**Background**

Our laboratories join pairs of wafers, silicon to silicon and silicon to glass, in small runs for sensors and microfluidics. Large production bonders are too costly and too big for them. They need a semi-automated benchtop wafer bonder with its own control rack. An operator loads and closes it by hand, and it then runs the vacuum, heat, force and voltage recipe. We expect to build 25 a year.

**Goals**

- Bond 100 mm wafers, 0.525 mm thick with one 32.5 mm flat (SEMI M1), in stacks up to 6 mm thick.
- Keep the two wafers apart while the gas between them is pumped out, then let them touch at the middle first.
- Press with at least 3 kN, adjustable.
- Heat both sides to 500 °C at 15 °C a minute; cool from 400 to 100 °C within 60 minutes.
- Reach 5 × 10⁻⁴ mbar.
- Apply up to 1,500 V and 40 mA across the pair.
- Open and close with no more than 40 N at the handle.

**Constraints**

- The base stands on an existing 500 × 450 mm stone plate; fittings and handle may overhang. Closed height is 600 mm at most, so that the operator can reach the top.
- Bonder and rack together weigh no more than 110 kg.
- Available supplies are 400 V three-phase at 16 A, air at 6.5 bar, and nitrogen and a roughing pump on KF16 flanges (ISO 2861). There is no cooling water.
- Controls fit the 19 inch system (IEC 60297).
- Heat and high voltage must be off whenever the chamber is open, and no live part may be within reach (IEC 61010-1).
- Surfaces are wiped with isopropanol.
- Parts and assembly labour should cost less than 50,000 euros.

## Design

**What has to happen to the wafers**

The force comes first. On a 100 mm wafer, 3 kN is only 0.4 MPa, so the press is small. What is awkward is that it works in vacuum, at 500 °C, with one face at 1,500 V. The sequence is the second difficulty: apart, then touching in the middle, then pressed all over.

Vacuum also loads the lid. With a seal about 262 mm across it pulls down with 54,000 mm² × 0.1 MPa = 5.4 kN, more than the press pushes up. But a bond may also be pressed in nitrogen at atmospheric pressure, so the clamps must carry the whole force alone.

**Press in the lid, or lid under a press**

A fixed bridge over the chamber would need no hinge. To get a loaded wafer carrier and a hand in, though, the platen would have to rise about 90 mm instead of the 15 mm I need otherwise. That makes the cylinder 75 mm longer. My head ends at 526 mm, so a bridge would stand at 601 mm before its rod gets any room above. I put the whole press on a hinged lid, held by four swing bolts with star knobs.

The lid with its press weighs about 24.7 kg, or 49 N m about the hinge. At the handle, 425 mm away, that would be 115 N. Two damped 450 N gas springs act 38 mm from the hinge. Shut, they give about 548 N each, so 2 × 548 × 0.038 = 41.6 N m. The lid stays on its seal, and 7.4 N m / 0.425 m = 17 N starts it moving. It opens 75° against a stop pin.

**Force from air**

A motor and screw would need a load cell, and would have to follow the stack as it grows with heat. An air piston holds its force while the stack moves, and the air is there already; the cost limit settles it. With a 25 mm rod through the cylinder and 6 bar after the force regulator, an 80 mm bore gives (5,027 − 491) × 0.6 = 2.7 kN, too little. A 100 mm bore gives 7,363 × 0.6 = 4.4 kN, and 3.5 kN at 4.8 bar.

The ram enters the vacuum through a bought edge-welded bellows. Six 12 mm pillars tie the cylinder to the lid, and each swing bolt carries 1.1 kN, about 19 MPa in its M10 thread.

**Apart, middle, all over**

Three flags of 0.05 mm spring steel lie between the wafers and overlap the edge by 3 mm (2.8 mm at the flat, where the arm is longer). A second, 70 mm air piston lowers the ram until its head lands on a ledge in a large dial. One turn of the dial is 1 mm, each of its 100 ticks is 0.01 mm, and the ledge stops the platen 1 mm above the stack that is set. A sprung ceramic pin, standing 4 mm out of the platen, then presses the middles together with an estimated 6 N.

Small cylinders under the floor rock three levers, which draw the flags 4.5 mm, so they end at least 1.5 mm clear of the wafer. Then the main piston presses. Lift air at 1.2 bar holds the ram up until that moment: 7,363 × 0.12 = 880 N, which the second piston's 1.8 kN overcomes.

The wafers are loaded on a loose chuck on the bench, so the wafers are handled away from the warm chamber. The chuck's seat is a lapped plate of 420 stainless.

**Hot when needed, cool within the hour**

Each side has a 150 mm stainless heater plate with a 1 kW element brazed in. The plate reaches 25 mm past the wafer all round, which puts its screws outside the wafer.

There is no water, so the coolers run on air, and what lies between heater and cooler decides the cycle. A solid 12 mm ceramic disc in full contact would pass about 2.1 W/K, or 1 kW at 500 °C: the heater would never get there. Posts alone pass an estimated 0.2 W/K, but then cooling takes over three hours.

So ten ceramic posts carry each heater, and a ceramic disc 0.5 mm thinner than the posts fills the space around them. In vacuum the gap insulates. After the bond I let in nitrogen, which bridges it, and each side passes about 0.8 W/K. Some 3 kJ/K of hot metal over 1.6 W/K gives 1,900 s; times ln(380/80) that is about 49 minutes, if the coolers stay at 20 °C. They won't quite: 100 l/min of air takes at most 2 W/K from each, which in series with 0.8 leaves 0.57 W/K a side and makes it at least 68 minutes, less what the stack loses at its rim. At 4.4 kN a post sees 440 N on 58 mm², about 7.5 MPa.

**Keeping volts where they belong**

A quartz plate insulates the top heater. A thin alloy finger runs beneath it to a graphite electrode that stays 0.5 mm inside the wafer's edge. Current returns through the chuck and an earth lead. In the chamber the mains pins are potted in epoxy, because mains voltage can strike through gas at a few millibar.

A plunger switch and a positively opened hinge switch, in series, drop the contactor that feeds the heaters and the high-voltage supply when the lid rises. The gas springs pass through slots in the deck above live sockets, so sliding acetal shutters travel with them.

**Made in twenty-fives**

A 10,000 euro casting tool would add 400 euros to each of a year's machines, so I cut from stock. The chamber is 304L, turned and milled, welded and electropolished. Covers, panels and rack fronts are laser-cut sheet. Cylinder barrel, cap and piston are anodised 6061.

Deck and side walls are 6061 as well. Their 3.8 litres in steel would add 20 kg to the roughly 97 kg of all pieces together, and 117 kg breaks the limit.

To hold the cost I buy whatever has a catalogue: angle valves, turbo pump, gauges, bellows, weld stubs, feedthroughs, gas springs, rack case and subracks.

**Putting it together**

Chamber, ram and pullers are welded and leak-tested first. The deck goes on its walls, then chamber, clamps, hinge block and gas springs. Pullers, cooler, posts and heater follow from above and below.

The upper press is built and wired on a loose roof in the open, where tools reach it, and then lowered into a cup welded to the lid. Pillars, cylinder and dial follow, and a polished drum goes on last. The gas springs' heads are pinned with the lid open, where the springs stand at their free length. Vacuum branches and rack are built separately.

**Check against the brief**

- Wafer: met, the tooling is for 100 × 0.525 mm with the 32.5 mm flat.
- Stack: missed until the flags can be raised, though there is room for 6 mm of wafers alone. With the 3 mm electrode they make 9 mm; the raised pin stands 10.1 mm above the chuck's seat, and the dial sets up to 13 mm. The spring clamps on the glass frame over the upper wafer lift 10 mm from 1.5 mm below the seat, which with 2 mm of glass passes 6.5 mm of wafers; a lift of 7 mm would pass only 3.5 mm. The flags as drawn suit a single wafer below them; on a bonded stack they must lie up to 6 − 2 × 0.525 = 4.95 mm higher. So a kit, not in the model yet, must hold taller flag posts in sets of three, 0.525 mm longer for each further wafer below, with M2.5 × 14 and × 16 screws to match.
- Apart, then middle first: met in geometry; the contact wave is to be tested.
- Force: met, 3.5 kN at 4.8 bar and 4.4 kN at 6 bar against 3 kN, adjusted by the force regulator.
- 500 °C at 15 °C a minute: to be tested. Heaters, quartz and graphite are chosen for 550 °C. The flag blades and the electrode's leaves are 301 steel, which loses its spring well below that; they must be of the finger's nickel alloy.
- Cooling within 60 minutes: missed by my sum, to be tested. I calculate 49 minutes with cold coolers and at least 68 with coolers that warm up, before the losses at the rim. Each cooler must shed 4 W/K, which in series with 0.8 gives 0.67 W/K a side and 58 minutes. The 180 °C estimated below means only 0.8 × 220 / 160 = 1.1 W/K at 100 l/min, so each needs at least 400 l/min, through wider tubes, valves and ports but the same channels, where slower air would take up less heat. The 2 minutes to spare rest on estimates, so the flow must be settled by test.
- 5 × 10⁻⁴ mbar: to be tested. The 35 l/s pump can carry 0.0175 mbar l/s at its own inlet; the pipe to it allows less.
- Voltage: the 2 kV, 50 mA supply covers 1,500 V and 40 mA; the insulation isn't shown to hold and is to be tested.
- Handle: 17 N at the start, an estimated 21 N at most plus friction; to be measured.
- Base 450 × 390 mm, 475 mm wide over its feet, on a 500 × 450 mm plate, and height 526 of 600 mm: met.
- Mass: met by estimate; 87 kg budgeted, about 97 kg with all pieces added up, against 110 kg.
- Supplies and 19 inch system: met, with at most 4.4 of 16 A on a phase, except that the laboratories' air must be checked for the 800 l/min of both coolers.
- Interlocks and covers: provided against live parts, but both lid switches act on one contactor. Should it weld, an open chamber could stay live, so it needs a second in series. Missed against heat: the lid's rim, which can reach 150 °C, and the yoke on it lie bare. Conformity with IEC 61010-1 is to be tested.
- Wiping: bare, plated and anodised metal bears it; the rack's paint, the plastics and the rubber are to be tested.
- Cost: not costed; parts and assembly hours must be added up against 50,000 euros before release.

Some weak spots stay open. In nitrogen the aluminium top cooler would reach an estimated 180 °C with its heater at 400 °C and 245 °C at 550 °C, so long holds above 400 °C belong in vacuum until the extra air is there; 4 W/K would keep it to about 108 °C. No switch watches the flow of cooling air: a pressure switch sees only the supply, and the 180 °C cut-outs only the vessel. Each cooler's line needs a flow switch that drops the contactors. The lid itself can reach 150 °C behind its cover and drum. Its rim is bare, and so is the aluminium handle yoke screwed to it, so the cover needs a skirt round both, with gaps for the swing bolts and the handle. It must also reach over the whole yoke, on heat-insulating spacers, because it now lies metal to metal on it; whatever a hand can touch must then be measured against the limits of IEC 61010-1. The knobs' hubs swing past the yoke's rear corners with only about 2 mm to spare, too little for a skirt with air behind it, so yoke, skirt and gaps have to be worked out together. With 500 N gas springs only 3 N m would hold the shut lid down, and springs about 6% too strong, or some 18 K of warming, would raise it once the knobs are off. The 450 N springs leave 7 N m. About 18% too much force or some 50 K would use that up, so their force must be checked, and how warm they get beside the lid is to be measured. And the chuck has no wafer locators, so alignment depends on the operator's hand or a separate aligner. I must ask the laboratories what accuracy they need, and add locating pins if the hand can't give it.

I haven't yet drawn the kit of taller flag posts, the extra cooling air, the flow switches, the second contactor, the nickel alloy blades and leaves or the insulated cover with its skirt in the model that follows, and I won't release it without all of them.

design.py (build123d, millimetres) builds the pieces and their assembly, and ends with product, the parts list, where each made piece names the folder of its shop programs. Its other words: bodies: what moves as one, the first standing still; joins: how the copies of a body hold; joints: a tree, each at 0 in the pose drawn; stops: copies that meet at the end of a range; loops: pins that close a linkage; followers: pushed along until they touch; springs: their two ends; order: each copy with the way it comes from, and how far; show: about six seconds of the product at work; pushed: stays until it is moved on; bends: pressed aside as the other moves; yearly: how many are made in a year; spec: the ratings, loads, sizes and flows of such a product; turn: leaves its place by turning; drives: what moves each axis; tools: tool points with their payload; harnesses: wires and cables with their ends, holds and runs, cut to length. Part 1 of 10:

FILE: design.py
"""Semi-automated benchtop wafer bonder, tooled for 100 mm anodic bonds, with its 19 inch control rack."""

from itertools import accumulate, groupby
from math import acos, atan2, copysign, cos, degrees, hypot, radians, sin, sqrt, tan
from types import SimpleNamespace as Sizes

from build123d import *


UP, DOWN, LEFT, RIGHT, FRONT, BACK = (0, 0, 1), (0, 0, -1), (-1, 0, 0), (1, 0, 0), (0, -1, 0), (0, 1, 0)
SIDES = (-1, 1)
MIDDLE = [(0, 0)]
FLIP = Rot(180, 0, 0)
ALONG_X = Rot(0, 90, 0)
CUT = Mode.SUBTRACT


def polar(radius, *angles):
    return [(radius * cos(radians(a)), radius * sin(radians(a))) for a in angles]


def bolt_circle(radius, count, start=0):
    return polar(radius, *(start + 360 * k / count for k in range(count)))


def both_sides(points):
    return [(side * x, y) for side in SIDES for x, y in points]


def symmetric(right_half):
    return [*right_half, *((-x, y) for x, y in reversed(right_half))]


def facing(point, way):
    return Location(Plane(origin=point, z_dir=way))


def on_top(points, z):
    return [Pos(x, y, z) for x, y in points]


def beneath(points, z):
    return [Pos(x, y, z) * FLIP for x, y in points]


def within(frames, places):
    return [frame * place for frame in frames for place in places]


def shifted(places, z):
    return within(places, [Pos(0, 0, z)])


def around(radius, z, *angles):
    """Places on an upright cylinder, with z pointing outward and x down."""
    return [Rot(0, 0, a) * Pos(radius, 0, z) * ALONG_X for a in angles]


# Standard parts: head diameter, head height and key size by thread
CAP_HEAD = {3: (5.5, 3, 2.5), 4: (7, 4, 3), 5: (8.5, 5, 4), 6: (10, 6, 5), 8: (13, 8, 6)}
BUTTON_HEAD = {3: (5.7, 1.65, 2), 4: (7.6, 2.2, 2.5), 5: (9.5, 2.75, 3), 6: (10.5, 3.3, 4)}
PAN_HEAD = {2: (4, 1.6), 2.5: (5, 2.1), 3: (5.6, 2.4), 6: (12, 4.6)}
NUT, PANEL_NUT = {3: (5.5, 2.4), 4: (7, 3.2), 5: (8, 4.7), 12: (18, 10.8)}, {4: (7, 2.2), 6: (8, 2), 8: (10, 2.5), 10: (12, 2.5), 12: (15, 4), 16: (20, 5), 20: (24, 6)}
CLEAR = {2: 2.4, 2.5: 2.9, 3: 3.4, 4: 4.5, 5: 5.5, 6: 6.6, 8: 9}
COARSE = {2: 0.4, 2.5: 0.45, 3: 0.5, 4: 0.7, 5: 0.8, 6: 1, 8: 1.25, 10: 1.5, 12: 1.75, 16: 2}
SUNK_HEAD, G_EIGHTH, PUSH_FIT, FITTING_L = 2.24, 9.728, 0.09, 14
CROSS_SUNK_HEAD = {2: 4, 2.5: 5}  # ISO 7046, to the sharp edge
CLINCH_HOLE = 5.4  # of an M4 self-clinching nut
WELD_STEP, WELD_PLAY = 1, 0.2  # register that centres a wall for welding
LEAD_IN_ANGLE, AIR_SQUEEZE, VACUUM_SQUEEZE = 20, 0.15, 0.22  # of the bores and grooves for O-rings
SHIM_T = 0.5  # chosen at assembly: under the hinge block so that the lid lies flat, on the pillars so that the platens are parallel

# ISO 2861 clamp flanges
KF = {
    16: Sizes(outside=30, recess=17.2, tube=20, bore=16, seal=18),
    25: Sizes(outside=40, recess=26.2, tube=28, bore=24, seal=28),
    40: Sizes(outside=55, recess=41.2, tube=40, bore=37, seal=42),
}
KF_RIM, KF_RECESS, KF_GAP, KF_TAPER, KF_CORD = 3, 2.5, 3.9, 15, 5
CLAMP_W, CLAMP_WALL, CLAMP_LUG, CLAMP_EAR = 16, 6.5, 12, 9
CLAMP_BOLT_X = {16: 27, 25: 34, 40: 43}  # far enough out for the wing nut to turn past the strap
STUB_L = {16: 20, 25: 31}
TEE_ARM, REDUCER_L = 40, 40

# Base
BASE_W, BASE_FRONT, BASE_REAR, BASE_Z, DECK_Z = 450, -165, 225, 50, 160
DECK_T, WALL_T, PANEL_T = 18, 25, 3
WALL_H = DECK_Z - DECK_T - BASE_Z
WALL_X = (BASE_W - WALL_T) / 2
FOOT_YS = (BASE_FRONT + 33, BASE_REAR - 33)
FEET = both_sides([(WALL_X, y) for y in FOOT_YS])
DECK_CAP_D, DECK_CAP_T, DECK_CAP_GRIP, DECK_SCREW_SINK = 18, 2, 0.5, 10.5
BOTTOM_T, BOTTOM_LAP, BOTTOM_LAP_Y = 1.5, 6.5, (-110, 170)
BOTTOM_SCREWS = both_sides([(WALL_X - WALL_T / 2 + 4, y) for y in (-80, 140)])
STATUS_LAMPS = [(y, WALL_H - 25) for y in range(-80, -19, 15)]  # y and height on the right wall
STATUS_LAMP_D, STATUS_LAMP_L = 6, 28
STOP_AT, STOP_TRAVEL, LEGEND_D, LEGEND_T = (181, -38), 3, 42, 0.5
STOP_THREAD, STOP_HOLE, STOP_SEAT_T, STOP_L = 16, 16.2, 4, 40  # 16 mm hole, IEC 60947-5-1
REGULATOR_AT, REGULATOR_INLET, REGULATOR_OUTLET = (-85, 40), facing((0, -34, 20), FRONT), facing((-20, 0, 20), LEFT)  # x and height on the rear panel
DISTRIBUTOR_MOUTHS = on_top(bolt_circle(7.5, 4, 45), 22)
BULKHEADS = [(x, z) for z in (25, 55) for x in (-36, -12, 12, 36)]
SIGNAL_SOCKETS = [(x, 80) for x in (165, 150, 135, -120, -135, -150, -165)]
BULKHEAD_OUT, BULKHEAD_IN, SIGNAL_SOCKET_OUT = 12, 14, 9
DECK_GLANDS, DECK_GLAND_H, DECK_GLAND_THREADS, CONDUIT_D = both_sides([(100, 190)]), 22, (20, 16), 14
ROUND_SOCKETS, HV_SOCKET_AT = [(108, 54), (105, 22), (142, 54), (68, 56), (142, 22)], (68, 20)  # stage heater, lid heater, valves, switches and lamps, thermocouples
SOCKET_IN, HV_SOCKET_IN, ROUND_SOCKET_OUT, HV_SOCKET_OUT = 10, 14, 20, 22
SOCKET_INSERT_D, SOCKET_COLLAR_D, SOCKET_COLLAR_T, SOCKET_COUPLING = 16, 18, 3, 23
HV_PLUG_LAP, HV_PLUG_L, BAYONET_Z, BAYONET_D, BAYONET_TURN = 12, 30, -5, 2, 90  # SHV, IEC 60498
TIE_MOUNT_H, LOOM_Y = 9, 200
DECK_TIES = [Pos(-148, 70), Pos(-60, LOOM_Y) * Rot(0, 0, 90), Pos(65, LOOM_Y) * Rot(0, 0, 90), Pos(165, 130), Pos(165, 30)]
DECK_EARTH, SWITCH_CABLE_AT = (-178, 95), (0, 176)

# Chamber
CHAMBER_BORE, CHAMBER_D, RIM_Z, FLANGE_D, FLANGE_T = 250, 260, 238, 286, 12
FLOOR_D, FLOOR_RIM_T, LOBE_R, LOBE_W = 278, 10, 171, 60
FLOOR_T, FLOOR_BOSS_D = 20, 236
SEAL_BORE, SEAL_CORD, SEAL_DEPTH, KEEPER_BORE, KEEPER_LIP = 257, 5.3, 4, 271, 266
KEEPER_SCREWS = bolt_circle((KEEPER_BORE + FLANGE_D) / 4, 6, 30)
SEAL_VENT_W, SEAL_VENT_H = 2, 3
PORT_Z, PUMP_ANGLE, GAUGE_ANGLE, PURGE_ANGLE = 198, 15, 165, 195
STUB_R, PUMP_TUBE_R, PUMP_TUBE_D, PUMP_TUBE_L = 124, 122, 50, 138
LINER_D, LINER_T, LINER_H, LINER_SINK = 242, 0.8, 78, 2
LINER_STUD_ANGLES, LINER_STUD_H, LINER_SEAM, SEAM_GAP = (90, 210, 330), 20, 270, 1
LINER_PORTS, LINER_PORT_H = {PUMP_ANGLE: 54, GAUGE_ANGLE: 34, PURGE_ANGLE: 34}, PORT_Z - DECK_Z + LINER_SINK

# Swing clamps, swung down
CLAMP_ANGLES = (45, 135, 225, 315)
PIVOT_R, PIVOT_Z, PIVOT_D, PIVOT_PIN_L = 150, 195, 8, 37.5
BLOCK_R, BLOCK_W, BLOCK_H = (132, 165), 48, 55
BOLT_D, BOLT_L, EYE_D, EYE_W = 10, 80, 18, 12
BUFFER_R, BUFFER_H = 161, 5
BLOCK_SLOT_Z = PIVOT_Z - BOLT_D / 2 - BUFFER_H
BLOCK_HOLES = [(-1, side * 15) for side in SIDES]
CLAMPS = [Rot(0, 0, a) * Pos(PIVOT_R, 0) for a in CLAMP_ANGLES]
BLOCK_SCREWS = [clamp * Pos(x, y) for clamp in CLAMPS for x, y in BLOCK_HOLES]
HUB_D, HUB_H, HUB_HEX, HUB_L, GRIP_D, GRIP_H, GRIP_SCREW_SEAT, KNOB_SLACK = 18, 15, 14, 33, 48, 23, 21, 1

# Lower stage
PLATEN_D, COOLER_H, INSULATOR_T, HEATER_T = 150, 22, 12, 14
HEATER_SCREW_R, HEATER_SCREW_SINK = 68, 7
HEATER_SCREWS = bolt_circle(HEATER_SCREW_R, 3)
HEATER_HOLE_D, HEATER_HOLES = 5, bolt_circle(HEATER_SCREW_R - 0.25, 3)  # the screws are only snug, and the hot plate slides 0.5 outward under their heads
COOLER_SCREWS, COOLER_SCREW_SEAT = bolt_circle(69, 6, 30), 10
COOLING_RADII, COOLING_W, COOLER_SEAL = (22, 44), 8, 118
COOLING_PORTS = [(r, 0) for r in COOLING_RADII]
LOOSE_POSTS, INSULATOR_POST_D, POST_VENT_D = [*bolt_circle(sum(COOLING_RADII) / 2, 4, 75), *bolt_circle(65, 3, 60)], 10, 1.5
INSULATOR_POSTS, (POST_VENT,) = [*HEATER_SCREWS, *LOOSE_POSTS], around(INSULATOR_POST_D / 2, INSULATOR_T / 2, 0)
INSULATOR_GAP, INSULATOR_RELIEF = 0.5, 2
ELEMENT_D, ELEMENT_START, ELEMENT_PITCH, ELEMENT_HALF_TURNS = 3, 9, 10, 11
COLD_END, SHEATH_BEND = (-ELEMENT_START - (ELEMENT_HALF_TURNS - 0.5) * ELEMENT_PITCH / 2, -52), 6
POT_D, POT_L, POT_Z, POT_TAB_T, POT_SCREW_Z = 6, 12, -23, 1, -16  # potted ends of element and thermocouple; heights from the heater's back
POT_R = (PLATEN_D + POT_D) / 2 + 0.3
PROBE_D, PROBE_ANGLE, PROBE_H, PROBE_IN, PROBE_SCREW_R = 3, 60, 8, 32, 68
PROBE_OUT = PLATEN_D / 2 + SHEATH_BEND + 0.5
ELEMENT_POT_ANGLE, PROBE_POT_TURN = degrees(atan2(*COLD_END[::-1]) + acos(POT_R / hypot(*COLD_END))), degrees(acos(POT_R / PROBE_OUT))
POT_ANGLES = (ELEMENT_POT_ANGLE, PROBE_ANGLE + PROBE_POT_TURN)
BOTTOM_POT_THREADS = around(PLATEN_D / 2, COOLER_H + INSULATOR_T + POT_SCREW_Z, *POT_ANGLES)
CHUCK_PROBE_D, CHUCK_PROBE_ANGLE, CHUCK_PROBE_IN, CHUCK_PROBE_OUT = 3, 105, 4, 86
CHUCK_STEM_D, CHUCK_TIP_D, CHUCK_TIP_L, PROBE_WELL_D, PROBE_FOOT_SINK, PROBE_SPRING, PROBE_SPRING_L = 1, 5, 7, 7, 4.5, (6, 0.6), 11.5
CHUCK_PROBE_SCREW = Rot(0, 0, CHUCK_PROBE_ANGLE) * Pos(56, 4)
PLATEN_HOLE = 6
FLOOR_FEEDS, FEED_THREAD, FEED_PITCH, FEED_PIN_L, FEED_OUTLET = polar(98, 244, 120), 16, 1.5, 24, Pos(11, 0, 11) * Location(Plane.YZ)
FEED_PIN_R, POTTING_D, POTTING_L = {1: 0, 2: 3, 6: 4.5}, 14, 28  # by the number of pins; the potting passes the thread's core
FLOOR_CUT_OUT, (FLOOR_EARTH,) = Rot(0, 0, 202) * Pos(92, 0), polar(110, 176)
PLATE_EARTH_ANGLE, (FLOOR_BOND,), (RELIEF_AT,) = 208, polar(100, 186), polar(98, 335)
CUT_OUT_SCREWS, CUT_OUT_TABS = both_sides([(12, 0)]), [facing((0, side * 9, 9), (0, side, 0)) for side in SIDES]
EARTH_COLLAR, LUG_T = 4, 1
HEATER_Z = DECK_Z + COOLER_H + INSULATOR_T
RING_BORE, RING_D, RING_T, RING_POST_H = 160, 216, 3, 35
RING_POSTS = polar(96, 90, 230, 310)

# Bond chuck and its stack
CHUCK_Z, CHUCK_T, INSERT_D, FRAME_BORE = HEATER_Z + HEATER_T, 10, 158, 166
FRAME_X, FRAME_FRONT, FRAME_REAR, LEDGE_Y, LEDGE_DROP = 96, -102, 91, 87.5, 3
FRAME_HALF = [(47, FRAME_FRONT), (70, -76), (71, -66), (82.5, -65), (FRAME_X, -50), (FRAME_X, 51), (79.5, 66.5), (70, 67), (68.5, 77), (58, LEDGE_Y), (50, LEDGE_Y), (47, FRAME_REAR)]
LOCATORS, LOCATOR_D, LOCATOR_HOLE = both_sides([(89.5, -30)]), 10, 5.1
INSERT_PINS = [facing((side * FRAME_X, -15, 3.5), (side, 0, 0)) for side in SIDES] + [facing((-8, FRAME_REAR, 3.5), BACK)]
INSERT_PIN_L, ALIGNER_CONE = 22, (55, 82)
LARGE_HOLES = [(-22, 65.5), (-36, 50.5), (-7.5, 61.5), (5, 70), (19, 59), (37.5, 58), (-68.5, 11.5), (-61, -7.5), (-63, -29), (-46, -40), (-36, -58.5), (59.5, 7), (65, -13), (51, -28), (46.5, -48.5), (26, -53)]
SMALL_HOLES = [(-37, 62.5), (-23.5, 53.5), (16.5, 71.5), (28, 50), (36, 45), (-73, -3), (-69.5, -16.5), (-54, -18), (-50, -27), (-58, -43), (-49.5, -52), (-34, -44.5), (-25.5, -49.5), (70.5, 1.5), (54.5, -7), (52.5, -16.5), (64.5, -28.5), (58, -39.5), (41, -36), (34, -43), (36.5, -60), (25, -66)]
WAFER_D, WAFER_T, WAFER_FLAT = 100, 0.525, 32.5  # SEMI M1
WAFER_FLAT_Y, WAFER_MARGIN = -sqrt(WAFER_D**2 - WAFER_FLAT**2) / 2, 0.5
FLAG_ANGLES, FLAG_R, FLAG_TRAVEL = (30, 150, 270), 88.5, 6.5  # the radius of a flag's post when it is pushed in
FLAG_OUTS = (4.5, 4.5, FLAG_TRAVEL)
FLAG_ARM_LS, FLAG_ARM_W, FLAG_ARM_T, FLAG_ARM_H = {"Flag arm": 25, "Long flag arm": 27.5}, 6.2, 2.5, 6.5  # the long one reaches the wafers' flat
FLAG_T, FLAG_W, FLAG_TIP_W, FLAG_BEND, BLADE_STATIONS = 0.05, 5, 2, 0.5, (2.5, -3.6, -9, -16.5)  # heel, foot, knee and tip, from the blade's screw
BLADE_WASHER_T, BLADE_NUT_T, BLADE_NUT_D = 1, 2, 6
FLAG_POST_D, FLAG_NECK_D, FLAG_NECK = 7, 4.5, (4, 5.5)
FLAG_ROOM, FLAG_ROOM_W, FLAG_FLOOR, FLAG_WINDOW, FLAG_WINDOW_W = (-12, 11), 18.5, 2, (-4, 10.5), 12
SLIDER_W, SLIDER_X, SLIDER_FOOT_W, SLIDER_FOOT_T, HOOK_T, HOOK_H, HOOK_LEAD, HOOK_PLAY = 5, (-3, 4), 9, 1.5, 3, 7, 1, 0.4
FLAG_GUIDE_W, FLAG_GUIDE_END, FLAG_GUIDE_T, FLAG_PLAY, FLAG_GUIDE_SCREWS = 36, 13, 1.5, 0.15, [(3.5, side * 14) for side in SIDES]
FLAG_SPRING_H, FLAG_SPRING_T, FLAG_SPRING_W, FLAG_SPRING_L, FLAG_SPRING_HOLE, FLAG_SPRING_BEND = 0.6, 0.15, 12, 20, 7.8, 2
SLIDER_FOOT_Z = -FLAG_GUIDE_T - FLAG_SPRING_H
FLAG_STATIONS = [Rot(0, 0, a) * Pos(FLAG_R, 0) for a in FLAG_ANGLES]
FLAGS = [station * Pos(out, 0, CHUCK_Z) for station, out in zip(FLAG_STATIONS, FLAG_OUTS)]
GLASS_T, GLASS_HALF, GLASS_TABS, GLASS_TAB_R = 2, [(15, -78), (77, -14), (77, 15), (15, 77)], (45, 135, 270), 43
GLASS_LANDS, GLASS_LAND_SINK = [((-5, 18), (45, 80)), ((-80, 80), (-36, -20))], 0.2  # ground matt: x and y from and to
GLASS_TAB_W, ELECTRODE_D, ELECTRODE_T, PLUG_D = 7, WAFER_D - 2 * WAFER_MARGIN, 3, 20
LEAF_L, LEAF_T, LEAF_SINK = 12.5, 0.2, 1
LEAVES = [Rot(0, 0, a) * Pos(8, 0) for a in (0, 180)]
LEAF_SCREWS = [leaf * Pos(0, y) for leaf in LEAVES for y in (0, LEAF_L)]
SEAT_Z = CHUCK_Z + CHUCK_T
PAIR_T = 2 * WAFER_T + FLAG_T
STACK_T = PAIR_T + ELECTRODE_T
GLASS_CLAMPS, GLASS_CLAMP_SINK, GLASS_CLAMP_T, GLASS_CLAMP_LIFT = both_sides([(89.5, 1)]), 1.5, 1.5, 10  # passes 6.5 of wafers under the glass
POST_D, POST_L, POST_HEAD = 4, 27, 2
POST_SPRING_L = POST_L - CHUCK_T + GLASS_CLAMP_SINK
CHUCK_LEGS, CHUCK_LEG_L, CHUCK_LEG_STUD = both_sides([(60, 72), (46, -82)]), 25, 5  # on the bench they keep the clamp posts 4.5 clear

# Flag pullers under the floor
PULLER_R, PULLER_HOLE, HOUSING_L, HOUSING_W, HOUSING_T = 94, 24, 38, 48, 14
LEVER_D, LEVER_PIVOT, LEVER_UP, LEVER_DOWN, PULLER_STROKE, PULLER_BELLOWS_L = 6, -7.5, 68.5, 56, 4, 36
PULLER_BELLOWS_D, PULLER_BELLOWS_BORE, LEVER_WASHER_T, LEVER_PIN_L, LEVER_PIN_END = 18, 10, 0.5, 24, -7.5
PULLER_SCREWS = [(0, side * 19.5) for side in SIDES]
PULLERS = [Rot(0, 0, a) * Pos(PULLER_R, 0) for a in FLAG_ANGLES]
PULLER_Z, BRACKET_T = DECK_Z - FLOOR_T, 5
BRACKET_SCREWS = [(side * 7, -7) for side in SIDES]
PULLER_AXIS = LEVER_PIVOT - LEVER_DOWN
PULLER_CYLINDER_SCREWS, PULLER_PORT = [(side * 8, PULLER_AXIS) for side in SIDES], facing((0, 11, -19.5), BACK)

# Lid, cover and handle
LID_D, LID_T, LID_SLOT_W = 316, 12, 12
LID_Z = RIM_Z + LID_T
COVER_GAP, COVER_T, COVER_BORE, COVER_TAB_W, KEYHOLE_D = 7, 3, 224, 122, 26
COVER_SCREWS = both_sides([(132, -47), (132, 64), (55, -120), (55, -134)])
COVER_VENTS = both_sides([(145, -14), (145, 31)])
TAB_SCREWS = both_sides([(55.5, -154)])
YOKE_FRONT, YOKE_BACK, YOKE_LIP, YOKE_T, YOKE_SOCKET = -166, -122, -138, 20, 25
YOKE_SCREWS = both_sides([(25, -147)])
HANDLE_X, HANDLE_Z = 97, LID_Z + COVER_GAP - YOKE_T / 2
HANDLE_REACH, HANDLE_DROP, HANDLE_BEND, HANDLE_D, HANDLE_WALL, SLEEVE_D, HANDLE_SCREW_Y = 59, 96, 32, 16, 2, 21, 12
CUP_BORE, CUP_D, CUP_H, ROOF_T, ROOF_BORE = 176, 184, 52, 10, 75
ROOF_Z = LID_Z + CUP_H + ROOF_T
ROOF_SPIGOT_L, ROOF_SEAL_DROP, ROOF_EAR_ANGLES, ROOF_EAR_R, ROOF_EAR_W, ROOF_SCREW_SINK = 7, 13.5, (30, 150, 210, 330), 106, 18, 4
ROOF_SCREWS, (ROOF_BOND,) = polar(99, *ROOF_EAR_ANGLES), polar(66, 110)
ROOF_FEEDS = polar(72, 340, 155, 225)  # heater, thermocouple, high voltage
ROOF_CUT_OUT, (ROOF_EARTH,), ROOF_TIES = Rot(0, 0, 28) * Pos(73, 0), polar(83, 55), both_sides([(14, 82)])
DRUM_D, DRUM_T, DRUM_H = 216, 0.8, 95
DRUM_SHEETS = {"Drum": Sizes(middle=270, sweep=300, screws=(54, 126)), "Drum back": Sizes(middle=90, sweep=60, screws=(66, 114))}
DRUM_SCREW_ANGLES, DRUM_SCREW_H = [angle for sheet in DRUM_SHEETS.values() for angle in sheet.screws], 90.5
DRUM_GROMMETS = {"Conduit grommet": Sizes(angle=97.5, high=77.5, hole=17, bore=CONDUIT_D + 0.4), "Hose grommet": Sizes(angle=82.5, high=73, hole=8, bore=5)}
PILLAR_R, PILLAR_D, PILLAR_H, TOP_PLATE_T = 101.2, 12, 84.5, 12
PILLARS = bolt_circle(PILLAR_R, 6)
PILLAR_FLATS, PILLAR_FLATS_H, FLATS_L = 10, PILLAR_H - 20, 10  # for a spanner
DRUM_THREADS = around(DRUM_D / 2 - DRUM_T - 0.1, DRUM_SCREW_H - PILLAR_H - SHIM_T, *DRUM_SCREW_ANGLES)  # in the top plate's rim

# Hinge and gas springs
HINGE_Y, HINGE_Z, HINGE_PIN_D, LID_OPEN = 200, 244, 12, 75
HINGE_BLOCK_W, HINGE_BLOCK_L, ARM_T, ARM_H, ARM_X = 90, 36, 16, 22, 54
HINGE_BLOCK_SCREWS = both_sides([(32, -9), (32, 9)])
ARM_SCREW_YS, ARM_SCREW_SINK = (117, 135), 9
HEEL_R, STOP_PIN_D = 20, 8
STOP_PIN_AT = (Rot(-LID_OPEN, 0, 0) * Pos(0, HEEL_R, -STOP_PIN_D / 2)).position
STRUT_X, STRUT_Y, STRUT_FOOT_Z, STRUT_HEAD_Z = 73, 162, 70, 261
STRUT_FORCE, STRUT_RISE, STRUT_STROKE, STRUT_FREE_L = 450, 1.3, 40, 220  # the pins are 219.7 apart with the lid open
STRUT_PIN_D, STRUT_PIN_L, STRUT_THREAD, STRUT_THREAD_L, STRUT_SPACER_L = 10, 16, 8, 13, 5.8
STRUT_D, STRUT_ROD_D, STRUT_NECK_L, STRUT_TUBE_L, STRUT_FLOOR_T, STRUT_SWING = 18, 8, 62, 145, 4, 19
SHUTTER_X, SHUTTER_L, SHUTTER_T, SHUTTER_GUIDE_X, SHUTTER_GUIDE_Y, SHUTTER_PLAY = (-26, 12.5), 66, 2, -18, 24, 0.5
SHUTTER_SHOULDER_D, SHUTTER_SHOULDER_L, SHUTTER_THREAD_L = 5.5, 2.5, 6  # DIN 923 M4
SHUTTER_SCREWS = both_sides([(STRUT_X + SHUTTER_GUIDE_X, STRUT_Y + y) for y in (STRUT_SWING + SHUTTER_PLAY - SHUTTER_GUIDE_Y, SHUTTER_GUIDE_Y - SHUTTER_PLAY)])
HANGER_T, HANGER_SCREWS = 16, both_sides([(35, STRUT_Y)])
LID_SWITCH_Y, LID_SWITCH_Z, LID_SWITCH_TRAVEL = 152, 222, 2
LID_SWITCH_SCREWS = both_sides([(13, -12)])
CAM_R, CAM_FLAT, CAM_FLAT_ANGLE, ROLLER_R = 16, 12, 200, 4  # on the hinge arms; angles from +y toward +z
HINGE_SWITCH_ANGLE, HINGE_SWITCH_R, HINGE_SWITCH_L = 225, 26, 24
ROLLER_SHUT_R = (CAM_FLAT + ROLLER_R) / cos(radians(HINGE_SWITCH_ANGLE - CAM_FLAT_ANGLE))
HINGE_SWITCH_AT = Pos(-ARM_X, 0) * Rot(HINGE_SWITCH_ANGLE + 90, 0, 0) * Pos(0, 0, -HINGE_SWITCH_R)
HINGE_SWITCH_SCREWS = [facing((ARM_X - HINGE_BLOCK_W / 2, y, -8), LEFT) for y in (18, 30)]

# Ram and top heater, raised
STROKE, FULL_STROKE, BOW_STROKE = 10, 15, 9
RAM_FORCE, RAM_PEAK, AIR_BAR, LIFT_BAR = 3500, 4400, 6.5, 1.2
PLATEN_Z = SEAT_Z + STACK_T + STROKE
QUARTZ_T, QUARTZ_STEP, QUARTZ_FACE_D, FOIL_T, FOIL_DS = 5, 2, 140, 0.5, (140, 122, WAFER_D + 4)  # the smallest foil backs the whole wafer
TOP_HEATER_Z = PLATEN_Z + QUARTZ_T + FOIL_T * len(FOIL_DS)
TOP_COOLER_Z, TOP_COOLER_T, COOLER_LID_T, TOP_HEATER_TURN = TOP_HEATER_Z + HEATER_T + INSULATOR_T, 12, 2, 255
TOP_COOLING_RADII, TOP_COOLING_H, FINGER_POST_H = (44, 57), 6, 5
TOP_POT_THREADS = around(PLATEN_D / 2, -INSULATOR_T - POT_SCREW_Z, *(TOP_HEATER_TURN - a for a in POT_ANGLES))
CLIP_ANGLES, CLIP_T, CLIP_FLAT = (30, 150, 270), 0.8, 0.5
QUARTZ_D = PLATEN_D - 2 * CLIP_FLAT - 0.4
FINGER_ANGLE, FINGER_T, FINGER_W, FINGER_BEND, FINGER_TIP_R, FINGER_POST_L = 270, 0.2, 8, 2, 29, 7
FINGER_GROOVE, FINGER_BOW_L, FINGER_PROUD = 0.4, 18, 0.3
RAM_Z, RAM_D, RAM_FLANGE_D, RAM_FLANGE_T, RAM_STUD = TOP_COOLER_Z + TOP_COOLER_T, 25, 74, 6, 16
RAM_SCREWS, RAM_SCREW_SINK = bolt_circle(32, 4, 45), 5
RAM_BODY_D, RAM_BODY_H, RAM_PASSAGE_R, RAM_PORT_R, RAM_PORT_H = 35, 69.5, 10, 16.5, 64
RAM_PASSAGES, RAM_PASSAGE_D, RAM_PORTS = polar(RAM_PASSAGE_R, 90, 270), 3.5, around(RAM_PORT_R, RAM_PORT_H, 90, 270)
KEY_W, KEY_T, KEY_RS, KEY_SCREWS = 8, 4, (15, 39), [(29.5, 0), (35.5, 0)]
BELLOWS_D, BELLOWS_BORE, BELLOWS_L = 53, 37, ROOF_Z - RAM_Z - RAM_FLANGE_T
GLAND_D, GLAND_T, GLAND_SEAL, GLAND_SCREWS = 108, 8, 78, bolt_circle(48.5, 6)
BOW_PIN_D, BOW_PIN_OUT, BOW_PIN_HEAD, BOW_SPRING_L, BOW_SPRING_ROOM = 5, 4, 3, 22, 10
BOW_SPRING, POST_SPRING = (9, 0.8), (7, 0.5)  # outside diameter and wire

# Cylinder and thickness dial
BARREL_Z, BARREL_W, BARREL_H, BARREL_CORNER, BARREL_CAP_T = LID_Z + PILLAR_H + SHIM_T + TOP_PLATE_T, 115, 67, 13, 9
BARREL_SCREWS, BARREL_SCREW_SINK, BARREL_LINES = both_sides([(45, -45), (45, 45)]), 6, (-34, -15, 15, 34)
CYLINDER_BORE, PISTON_T, SPIGOT_H, RAM_BUSH_L, CAP_SEAL_DROP = 100, 22, 8, 12, 2.8
BARREL_CAP_Z = BARREL_Z + BARREL_H
PISTON_Z = BARREL_CAP_Z - SPIGOT_H - PISTON_T
BARREL_FLOOR = PISTON_Z - FULL_STROKE - BARREL_Z
BARREL_PORTS, BARREL_GROOVE = (BARREL_FLOOR + 1.5, BARREL_H - SPIGOT_H + 1.5), 0.8
SLEEVE_Z, SLEEVE_H, DIAL_THREAD, DIAL_PITCH, THREAD_H = BARREL_CAP_Z + BARREL_CAP_T, 47, 108, 1, 38
SLEEVE_SCREWS, SLEEVE_SCREW_SINK = bolt_circle(44, 4, 22.5), 8
BOW_BORE, BOW_NECK, BOW_PISTON_Z, BOW_PISTON_T, BOW_PORT_R, TAIL_D = 70, 32, 438, 10, 39, 16
DRAG_RING_H, NECK_SEAL_H, SLEEVE_VENT = 43.5, 41, 70
ZERO_RING_Z, ZERO_RING_T = 431, 4
DIAL_Z, DIAL_D, DIAL_WAIST_D, DIAL_WAIST_H, DIAL_H, DIAL_TICKS = ZERO_RING_Z + ZERO_RING_T + STACK_T, 121, 116, 20, 62, 100
TICK_VEE, SHORT_TICK, LONG_TICK = [(DIAL_D / 2 - 0.4, 0), (DIAL_D / 2 + 0.4, -0.8), (DIAL_D / 2 + 0.4, 0.8)], (30, 45), (25, 45)
DIAL_TRAVEL, DIAL_THREAD_L = 20, 8  # the index plate's whole scale
DIAL_LEAD_IN, NECK_LEAD_IN = 2, 1.5  # for the drag ring and the neck seal
BOW_LIFT = DIAL_TRAVEL - STACK_T - BOW_STROKE  # beyond the thickest stack the dial's ledge carries the bow piston up, until this meets its roof
BOW_ROOF_H = BOW_PISTON_Z + BOW_PISTON_T + 3 + BOW_LIFT - SLEEVE_Z
BOW_HEAD_Z, BOW_HEAD_D, BOW_BOSS_D, BOW_HEAD_H, BOW_THREAD, BOW_PITCH, BOW_THREAD_L = 493, 89, 62, 22, 30, 1, 7
BOW_HUB_D, BOW_HUB_H = 48, 4  # the head's thread lies low, so that the rod cap clears it however the dial is set
BOW_NECK_L, BOW_HEAD_FLOOR = BOW_HEAD_Z - BOW_HUB_H - BOW_PISTON_Z, BOW_THREAD_L - BOW_HUB_H
ROD_CAP_Z, ROD_CAP_D, ROD_CAP_H, ROD_CAP_THREAD, ROD_CAP_PITCH = 513, 46, 13, 12, 1
TAIL_FLATS, TAIL_FLATS_DROP, BOW_PISTON_PINS, BOW_HEAD_PINS = 13, 2, both_sides([(11.3, 0)]), both_sides([(20, 0)])  # for spanners
INDEX_W, INDEX_H, INDEX_T, INDEX_FOOT, INDEX_SCREW_X = 39, 81, 2.5, 3.5, 12.3
INDEX_Z, INDEX_SILL = BARREL_CAP_Z + BARREL_CAP_T / 2, 32
INDEX_ZERO = ZERO_RING_Z + ZERO_RING_T + DIAL_WAIST_H - INDEX_Z  # where the dial's shoulder stands with no stack
INDEX_TICKS = [(-8 if k % 5 else -11, INDEX_ZERO + k * DIAL_PITCH) for k in range(DIAL_TRAVEL + 1)]  # the far end of each; one for each turn of the dial

# Bought angle valves: z runs from the crossing of the two ports toward the actuator; reach and side are to the faces of the two ports
SMALL_VALVE = dict(body=30, room=23, seat=-11, top=24, throat=12, disc=19.5, disc_t=4, stem=8, lift=6, barrel=30, barrel_h=28)
VALVE = {
    "Small": Sizes(reach=32, side=32, **SMALL_VALVE), "Vent": Sizes(reach=30, side=24, **SMALL_VALVE),
    "Large": Sizes(reach=65, side=40, body=62, room=54, seat=-24, top=53, throat=36, disc=45.5, disc_t=6, stem=12, lift=12, barrel=80, barrel_h=47),
}
PILOT_PORT_R, INDICATOR_L, INDICATOR_THREAD_L, PLUNGER_D, LARGE_PILOT_H, BANJO_L = 35, 60, 8, 4, 26, 32
ORIFICE_D, ORIFICE_L, ORIFICE_BORE = 1, 16, 8  # in the purge valve's throat
VALVE_SCREWS, VALVE_CAP_T, VALVE_CORNER = both_sides([(11.7, -11.7), (11.7, 11.7)]), 4, 4
PILOT_H = SMALL_VALVE["top"] + 5.6
PILOT_PORT, SPARE_PORT = around(SMALL_VALVE["barrel"] / 2, PILOT_H, 180)[0], facing((-6, SMALL_VALVE["barrel"] / 2, PILOT_H), BACK)
PILOT_INLET, PILOT_LEADS = facing((-22, 0, 6), LEFT), facing((-22, 0, 15), LEFT)
LARGE_PILOT_GLAND, ELBOW_MOUTH, COIL_GLAND = facing((24, -34, -10), DOWN), facing((0, 10, 17), BACK), facing((24, 0, 14), RIGHT)
GAUGE_SOCKET, PIRANI_SOCKET = Pos(0, 0, 120), Pos(0, 35, 54) * Rot(-90, 0, 0)
MANIFOLD_D, MANIFOLD_L, MANIFOLD_CROSS, MANIFOLD_ARM_LS, MANIFOLD_SPIGOT = 44, 139, 55, (38, 35), 3
TURBO_L, TURBO_D, TURBO_OUTLET_Z, TURBO_OUTLET_R = 140, 86, 115, 58
TURBO_SOCKET = Pos(-25, 0, TURBO_L + 10)
FORELINE_REACH, FORELINE_TOP, FORELINE_LIFT = 40, 15, 4
ADAPTER_L, FILTER_L, FILTER_D, FILTER_CAP_L, FILTER_THREAD, FILTER_BORE = 20, 24, 13, 4, (9.728, 0.907), 6  # G1/8
ELBOW_X, ELBOW_H, ELBOW_W, ELBOW_SOCKET = 192, 22, 32, 3
ELBOW_SCREWS = [(0, side * 10) for side in SIDES]


def beyond(joint, length):
    """The next joint along a fitting of that length."""
    return joint * Pos(0, 0, length + KF_GAP)


def seat(joint):
    """The flange face that follows a joint."""
    return joint * Pos(0, 0, KF_GAP / 2)


def by_side_port(joint, reach, turn):
    """An angle valve whose side port lies on the joint."""
    return seat(joint) * Rot(0, 0, turn) * Pos(0, 0, reach) * ALONG_X


def end_port(valve, reach):
    return valve * FLIP * Pos(0, 0, reach + KF_GAP / 2)


def side_port(centre, reach):
    return centre * ALONG_X * Pos(0, 0, reach + KF_GAP / 2)


# O-rings: inside diameter and cord
O_RINGS = {
    "Lid seal": (SEAL_BORE, SEAL_CORD), "Feedthrough seal": (19, 2), "Cooler seal": (COOLER_SEAL, 3), "Puller seal": (PULLER_HOLE + 2, 2), "Flange seal": (GLAND_SEAL, 3), "Roof seal": (172, 2.5), "Ram seal": (4, 1.5),
    "Rod seal": (RAM_D - 0.5, 2.5), "Piston seal": (93, 4), "Stud seal": (RAM_STUD, 1.5), "Cap seal": (96.5, 2), "Passage seal": (3, 1), "Neck seal": (BOW_NECK - 0.5, 2.5), "Drag ring": (102.5, 3), "Bow seal": (64.5, 3),
    **{f"KF{size} seal": (kf.seal, KF_CORD) for size, kf in KF.items()},
}
HOT_SEALS = ("Ram seal", "Cooler seal")  # lie in the coolers, and must outlast a loss of cooling air

# Left branches: gauges and purge valve
GAUGE_JOINT, PURGE_JOINT = around(STUB_R + STUB_L[25] + KF_GAP / 2, PORT_Z, GAUGE_ANGLE, PURGE_ANGLE)
TEE_JOINT = beyond(PURGE_JOINT, REDUCER_L)
GAUGE_TEE = seat(TEE_JOINT) * Pos(0, 0, TEE_ARM) * Rot(0, 0, 170)
PIRANI_JOINT = side_port(GAUGE_TEE, TEE_ARM)
PURGE_VALVE_JOINT = beyond(TEE_JOINT, 2 * TEE_ARM)
PURGE_VALVE = by_side_port(PURGE_VALVE_JOINT, VALVE["Small"].side, -18)
PURGE_HOSE_JOINT = end_port(PURGE_VALVE, VALVE["Small"].reach)

# Right branch: manifold, valves and turbo pump
(PUMP_JOINT,) = around(PUMP_TUBE_R + PUMP_TUBE_L + KF_GAP / 2, PORT_Z, PUMP_ANGLE)
MANIFOLD = seat(PUMP_JOINT) * Pos(0, 0, MANIFOLD_CROSS) * Rot(0, 0, 187)
MANIFOLD_ARMS = [MANIFOLD, MANIFOLD * Rot(0, 0, 180)]
BYPASS_JOINT, VENT_JOINT = map(side_port, MANIFOLD_ARMS, MANIFOLD_ARM_LS)
BYPASS_VALVE = by_side_port(BYPASS_JOINT, VALVE["Small"].side, 90)
VENT_VALVE = by_side_port(VENT_JOINT, VALVE["Vent"].side, 95)
BYPASS_HOSE_JOINT, FILTER_JOINT = end_port(BYPASS_VALVE, VALVE["Small"].reach), end_port(VENT_VALVE, VALVE["Vent"].reach)
CHAMBER_VALVE = by_side_port(PUMP_JOINT, MANIFOLD_L + VALVE["Large"].side, -102)
TURBO_JOINT = end_port(CHAMBER_VALVE, VALVE["Large"].reach)
TURBO = seat(TURBO_JOINT) * Rot(0, 0, 114)
RISER_JOINT = side_port(TURBO * Pos(0, 0, TURBO_OUTLET_Z), TURBO_OUTLET_R)
FORELINE_VALVE = seat(RISER_JOINT) * Pos(0, 0, FORELINE_REACH) * Rot(0, 0, 155)
FORELINE_TEE_JOINT = side_port(FORELINE_VALVE, FORELINE_REACH)
FORELINE_TEE = seat(FORELINE_TEE_JOINT) * Pos(0, 0, TEE_ARM) * Rot(0, 0, 90)
BYPASS_END_JOINT = beyond(FORELINE_TEE_JOINT, 2 * TEE_ARM)
FORELINE_HOSE_JOINT = side_port(FORELINE_TEE, TEE_ARM)
SMALL_VALVES = {"purge": PURGE_VALVE, "bypass": BYPASS_VALVE, "vent": VENT_VALVE}
VALVE_MODELS = {"purge": ("Small", 1), "bypass": ("Small", 2), "vent": ("Vent", 1), "chamber": ("Large", 1)}  # and which copy of each

# Gas port and pump port on the rear panel
ELBOWS = [Pos(side * ELBOW_X, BASE_REAR + ELBOW_W, BASE_Z + ELBOW_H) for side in SIDES]
ELBOW_REACH = ELBOW_W / 2 - ELBOW_SOCKET + STUB_L[16]
GAS_PORT_JOINT, PUMP_PORT_JOINT = (elbow * Pos(0, 0, ELBOW_REACH + KF_GAP / 2) for elbow in ELBOWS)

# Corrugated hoses: first joint, points on the way, last joint
HOSE_D, HOSE_ROOT_D, HOSE_PITCH, HOSE_CUFF = 21, 18, 4, 14
PURGE_HOSE = (PURGE_HOSE_JOINT, [(-297, -102, 291), (-290, -75, 318), (-279, -25, 309), (-256, 60, 290), (-236, 165, 271), (-224, 228, 220), (-204, 252, 160)], GAS_PORT_JOINT)
BYPASS_HOSE = (BYPASS_HOSE_JOINT, [(296, 157, 255), (297, 207, 208), (315, 258, 215), (356, 320, 251), (397, 395, 283), (438, 470, 271), (455, 512, 222), (446, 484, 190)], BYPASS_END_JOINT)
FORELINE_HOSE = (FORELINE_HOSE_JOINT, [(338, 404, 234), (279, 345, 211), (230, 295, 186), (202, 266, 155)], PUMP_PORT_JOINT)

# Each clamped joint: flange size, place, and how its clamp is turned
JOINTS = {
    "gauge": (25, GAUGE_JOINT, Rot(180, 0, 90)), "purge": (25, PURGE_JOINT, Rot(180, 0, 90)), "tee": (16, TEE_JOINT, Rot(180, 0, 235)), "pirani": (16, PIRANI_JOINT, Rot(180, 0, 15)),
    "purge valve": (16, PURGE_VALVE_JOINT, Rot(180, 0, 80)), "purge hose": (16, PURGE_HOSE_JOINT, Rot(0, 0, 30)), "gas port": (16, GAS_PORT_JOINT, Rot(0, 0, 90)),
    "pump": (40, PUMP_JOINT, Rot(0, 0, 155)), "turbo": (40, TURBO_JOINT, Rot(0, 0, 90)),
    "bypass": (16, BYPASS_JOINT, Rot(0, 0, 95)), "vent": (16, VENT_JOINT, Rot(0, 0, 185)), "filter": (16, FILTER_JOINT, Rot(0, 0, 90)), "bypass hose": (16, BYPASS_HOSE_JOINT, Rot(0, 0, 110)),
    "riser": (16, RISER_JOINT, Rot(0, 0, 90)), "foreline tee": (16, FORELINE_TEE_JOINT, Rot(0, 0, 180)), "bypass end": (16, BYPASS_END_JOINT, Rot(0, 0, 180)),
    "foreline hose": (16, FORELINE_HOSE_JOINT, Rot(0, 0, 90)), "pump port": (16, PUMP_PORT_JOINT, Rot(0, 0, 90)),
}
WING_TURNS = {"vent": 45, "filter": 90}

# Control rack (IEC 60297): its origin lies under the middle of the fronts
RACK = Pos(980, -200, 0)
CASE_W, CASE_L, CASE_FOOT_H, CASE_RAIL_H, CASE_POST, CASE_SHEET, CASE_BEND = 532, 400, 8, 13, 22.5, 1.5, 2
HP, ROW_H, FRONT_H, FRONT_T, FRONT_GAP, FRONT_SCREW_PITCH = 5.08, 133.35, 128.4, 2.5, 0.4, 122.4
BAY_W, EARS_W, EAR_HOLE_PITCH, SUBRACK_SIDE, SUBRACK_L = 84 * HP, 482.6, 465.1, 3, 235
CASE_POST_Z, CASE_POST_H = CASE_FOOT_H + CASE_RAIL_H, 404
SUBRACK_Z = CASE_POST_Z + 2
CASE_POST_X = CASE_W / 2 - CASE_SHEET - CASE_POST / 2
CASE_OPENING = 451  # IEC 60297: 450 at least

CASE_SCREW_HS = (60, CASE_POST_H - 60)
CASE_COVER_SCREWS = both_sides([(150, side * (CASE_L / 2 - 12)) for side in SIDES])
EAR_HOLE_RISE = 28.6
EAR_HOLE_HS = [CASE_POST_H / 2 + k * ROW_H + side * EAR_HOLE_RISE for k in (-1, 0, 1) for side in SIDES]
POST_HALF, POST_LIP, RAIL_REBATE, CASE_RAIL_BEVEL = CASE_POST / 2, CASE_OPENING / 2 - CASE_POST_X, CASE_RAIL_H - CASE_SHEET, 5.5
CASE_POST_SECTION = [(-POST_HALF, 0), (POST_HALF - 4, 0), (POST_HALF, 4), (POST_HALF, 24), (-POST_HALF, 24), (-POST_HALF, 16), (POST_LIP, 16), (POST_LIP, FRONT_T), (-POST_HALF, FRONT_T)]
CASE_RAIL_SECTION = [(0, 0), (24, 0), (24, RAIL_REBATE), (5, RAIL_REBATE), (5, CASE_RAIL_H), (4, CASE_RAIL_H), (0, CASE_RAIL_H - 4)]
CASE_POST_SIDES = [facing((POST_HALF, 14, z), RIGHT) for z in CASE_SCREW_HS]
CASE_POST_FRONT, CASE_POST_EARS = ([facing((EAR_HOLE_PITCH / 2 - CASE_POST_X, FRONT_T, z), FRONT) for z in heights] for heights in (CASE_SCREW_HS, EAR_HOLE_HS))
CASE_POST_THREADS = [(4, 10, CASE_POST_SIDES), (4, 14, CASE_POST_FRONT), (6, 14, CASE_POST_EARS)]
PULL_H, PULL_OUT, PULL_STRIP_W, PULL_STRIP_T, HOLDER_LUG = 15, 14, 11, 0.5, 4
# Fronts whose handle has no identification strip
BARE_PULLS = ["Valve state front-1", "Processor front-1", "Card front-2", "Enable front-1", "Supply front-1"]
HOLDER_H = FRONT_H - PULL_H
PHASE_LAMP_D, WARNING_LAMP_D, EARTH_SOCKET_D, LAMP_PITCH, LAMP_THREAD_L = 10, 6, 8, 0.75, 10
# Hole or cut-out that each kind of fitting takes
CUT_OUTS = {"green led": 3.3, "monitor led": 3.3, "amber led": 3.3, "toggle": 4.3, "plug": 5, "pressure switch": (36, 36), "controller": (45, 45), "lamp": 10.3, "phase lamp": PHASE_LAMP_D + 0.3,
            "warning lamp": WARNING_LAMP_D + 0.3, "earth socket": EARTH_SOCKET_D + 0.3, "code switch": (7, 21), "trimmer": 2.8, "main switch": 22.3, "heater switch": 22.3, "reset": (4.5, 8.5), "serial": (13, 31.5), "fuse post": 4.2}
ON_CARD = ("green led", "monitor led", "toggle", "amber led", "lamp", "code switch", "trimmer", "reset", "serial")
# Each front: row from the bottom, first pitch, width in pitches, whether it pulls out, and its fittings (from its left and lower edges)
FRONTS = {
    "Interface front": (2, 0, 14, True, {"green led": [(7, 100)], "toggle": [(7, 93 - 8.15 * k) for k in range(8)], "amber led": [(13, 93 - 8.15 * k) for k in range(8)],
                                         "plug": [(x, z) for x in (52, 61) for z in (33.5, 93.5)]}),
    "Pneumatic front": (2, 14, 46, True, {"pressure switch": [(31, 94), (83, 94)]}),
    "Valve state front": (2, 60, 3, True, {"green led": [(8, 98 - 5 * k) for k in range(5)]}),
    "Blank front 6": (1, 0, 6, False, {}),
    "Blank front 14": (1, (6, 20), 14, False, {}),
    "Vacuum front": (1, 34, 14, True, {"controller": [(35.5, 64)]}),
    "Monitor front": (1, 48, 3, True, {"monitor led": [(4.5, z) for z in (100, 72.5, 51, 46, 41, 36)]}),
    "Blank front 9": (1, 51, 9, False, {}),
    "Driver front": (1, 60, 10, True, {"lamp": [(14, 100), (14, 59)], "code switch": [(7.5, 77.5)], "trimmer": [(12, 91)]}),
    "Main switch front": (1, 70, 14, True, {"main switch": [(35, 64)], "phase lamp": [(x, 99.5) for x in (20, 35, 50)], "warning lamp": [(18, 115)], "earth socket": [(62, 114)]}),
    "Processor front": (0, 0, 5, True, {"green led": [(8.5, 95)], "reset": [(8.5, 80)], "serial": [(11, 45)]}),
    "Card front": (0, (5, 10), 5, True, {}),
    "Enable front": (0, 15, 5, True, {"green led": [(8.5, 97), (8.5, 88)]}),
    "Supply front": (0, 20, 10, True, {}),
    "Fuse front": (0, 30, 21, True, {"fuse post": [(x, z) for x in (7, 100) for z in (28, 103)]}),
    "Temperature front": (0, 51, 14, True, {"controller": [(35.5, 64)]}),
    "Blank front 7": (0, 65, 7, False, {}),
    "Heater switch front": (0, 72, 12, True, {"heater switch": [(30.5, 64)]}),
}
PUMP_DRIVE, PUMP_LIGHTS = (2, 63, 21), [(87, 41), (87, 46)]
FUSE_PLATE_W, FUSE_PLATE_H, FUSE_PLATE_Z, FUSE_PLATE_T = 102, 96, 70.5, 1.5
PUMP_WINDOW, PUMP_WINDOW_AT, PUMP_KEY, PUMP_KEYS = (62, 25), (53, 77), (14, 14), [(x, 28) for x in (19, 43, 63, 87)]
PRESSURE_SWITCH = Sizes(cut_out=CUT_OUTS["pressure switch"], bezel=40, high=5, depth=30, window=(22, 13), keys=3, face=30)
CONTROLLER = Sizes(cut_out=CUT_OUTS["controller"], bezel=53, high=12, depth=100, window=(36, 22), keys=4)
SWITCH_PLATE_T, SWITCH_KEY, PANEL_PLAY = 6, (3.2, (0, 13)), 0.3  # keyed 22 mm hole, IEC 60947-5-1
SWITCH_DEPTH, SWITCH_POLES, SWITCH_ROW = 62, (-12, 0, 12), 12
PHASE_LAMP_L, WARNING_LAMP_L, EARTH_SOCKET_L = 30, 20, 14
PUMP_DRIVE_L, PUMP_INLET, PUMP_OUTLET, PUMP_REMOTE = 160, (75, 32), (38, 45), (38, 90)
FUSE_X, FUSE_TABS = FRONTS["Fuse front"][2] * HP / 2, [(0, side * 3.5) for side in SIDES]
FUSES, FUSE_WINDOW, FUSE_POST_L, FUSE_HOLDER_L = [(FUSE_X + x, 66) for x in (-33, -11, 11, 33)], (88, 50), 20, 36

# Plug-in cards, 100 x 160 (IEC 60297-3-101): x runs back from the front's face, y up from its lower edge
CARD_X, CARD_T, CARD_DEPTHS, CARD_MIDDLE = 2.5, 1.6, (5, 165), FRONT_H / 2
CARD, CARD_FACE, CARD_EDGES = Pos(CARD_X, 0) * ALONG_X, CARD_X + CARD_T, (CARD_MIDDLE - 50, CARD_MIDDLE + 50)
CARD_SCREWS, CARD_PLUG_HOLES = ([(depth, CARD_MIDDLE + side * 44.45) for side in SIDES] for depth in (8.6, 162))
HOLDER_HALF, HOLDER_THREAD = 1.5 * HP - CARD_FACE, ALONG_X * Pos(*CARD_SCREWS[1]) * Pos(0, -HOLDER_H)
GRID = 2.54
LED_DEPTHS = {"green led": 9, "monitor led": 9, "amber led": 17, "lamp": 17}
# Each card: its front, and which copy of this
CARDS = {"Interface card": ("Interface front", 1), "Valve card": ("Valve state front", 1), "Monitor card": ("Monitor front", 1), "Driver card": ("Driver front", 1),
         "Processor card": ("Processor front", 1), "Thermocouple card": ("Card front", 1), "Analogue card": ("Card front", 2), "Enable card": ("Enable front", 1), "Supply card": ("Supply front", 1)}
SUBRACK_RAIL_H, SUBRACK_RAIL_Z, REAR_RAIL_Y, GUIDE_PEGS = 10, 5.5, 170, [(0, 16), (0, 164.5)]
BACKPLANE_Y, BACKPLANE_T, SOCKET_X, SOCKET_RIVETS = 178, 2, CARD_FACE + 5.3, [(-0.3, side * 45) for side in SIDES]
BACKPLANES = {"Lower backplane": Sizes(row=0, rows=2, width=68, screws=(2, 12, 22, 36, 50, 62), window=None),
              "Upper backplane": Sizes(row=2, rows=1, width=64, screws=(2, 22, 36, 50, 62), window=((88, 296), (20, 42)))}

# Valve block in the pneumatic cassette; z = 0 is its top
CASSETTE_W, CASSETTE_SIDE_T = FRONTS["Pneumatic front"][2] * HP, 1.5
VALVE_BLOCK_X = FRONTS["Pneumatic front"][1] * HP + CASSETTE_W / 2
VALVE_BLOCK_L, VALVE_BLOCK_W, VALVE_BLOCK_H, VALVE_BLOCK_AT = CASSETTE_W - 2 * CARD_FACE, 50, 25, (120, 48)
GALLERY_D, CROSS_HOLE_D, AIR_GALLERY, EXHAUST_GALLERY, VALVE_BLOCK_SCREWS = 5, 3.3, (-12, -17), (0, -8), [(-19, -6), (14, -12)]
# Each valve: its place along the block, and the bonder's bulkhead that it feeds
STATIONS = {"Ram down": (-92, 2), "Ram up": (-20, 1), "Bow": (-4, 3), "Flag 1": (12, 8), "Flag 2": (28, 4), "Flag 3": (44, 6), "Top cooling": (60, 5), "Bottom cooling": (76, 7)}
STATION_PORTS, STATION_SCREWS, STATION_FOOT, STATION_H = [(0, y) for y in (-12, 0, 12)], [(0, -20), (0, 20)], 14, 42
FORCE_REGULATOR_X, FORCE_REGULATOR_PORTS, FORCE_REGULATOR_SCREWS = -58, [(-8, -12), (8, -12), (0, 0)], both_sides([(20, 12), (20, -20)])
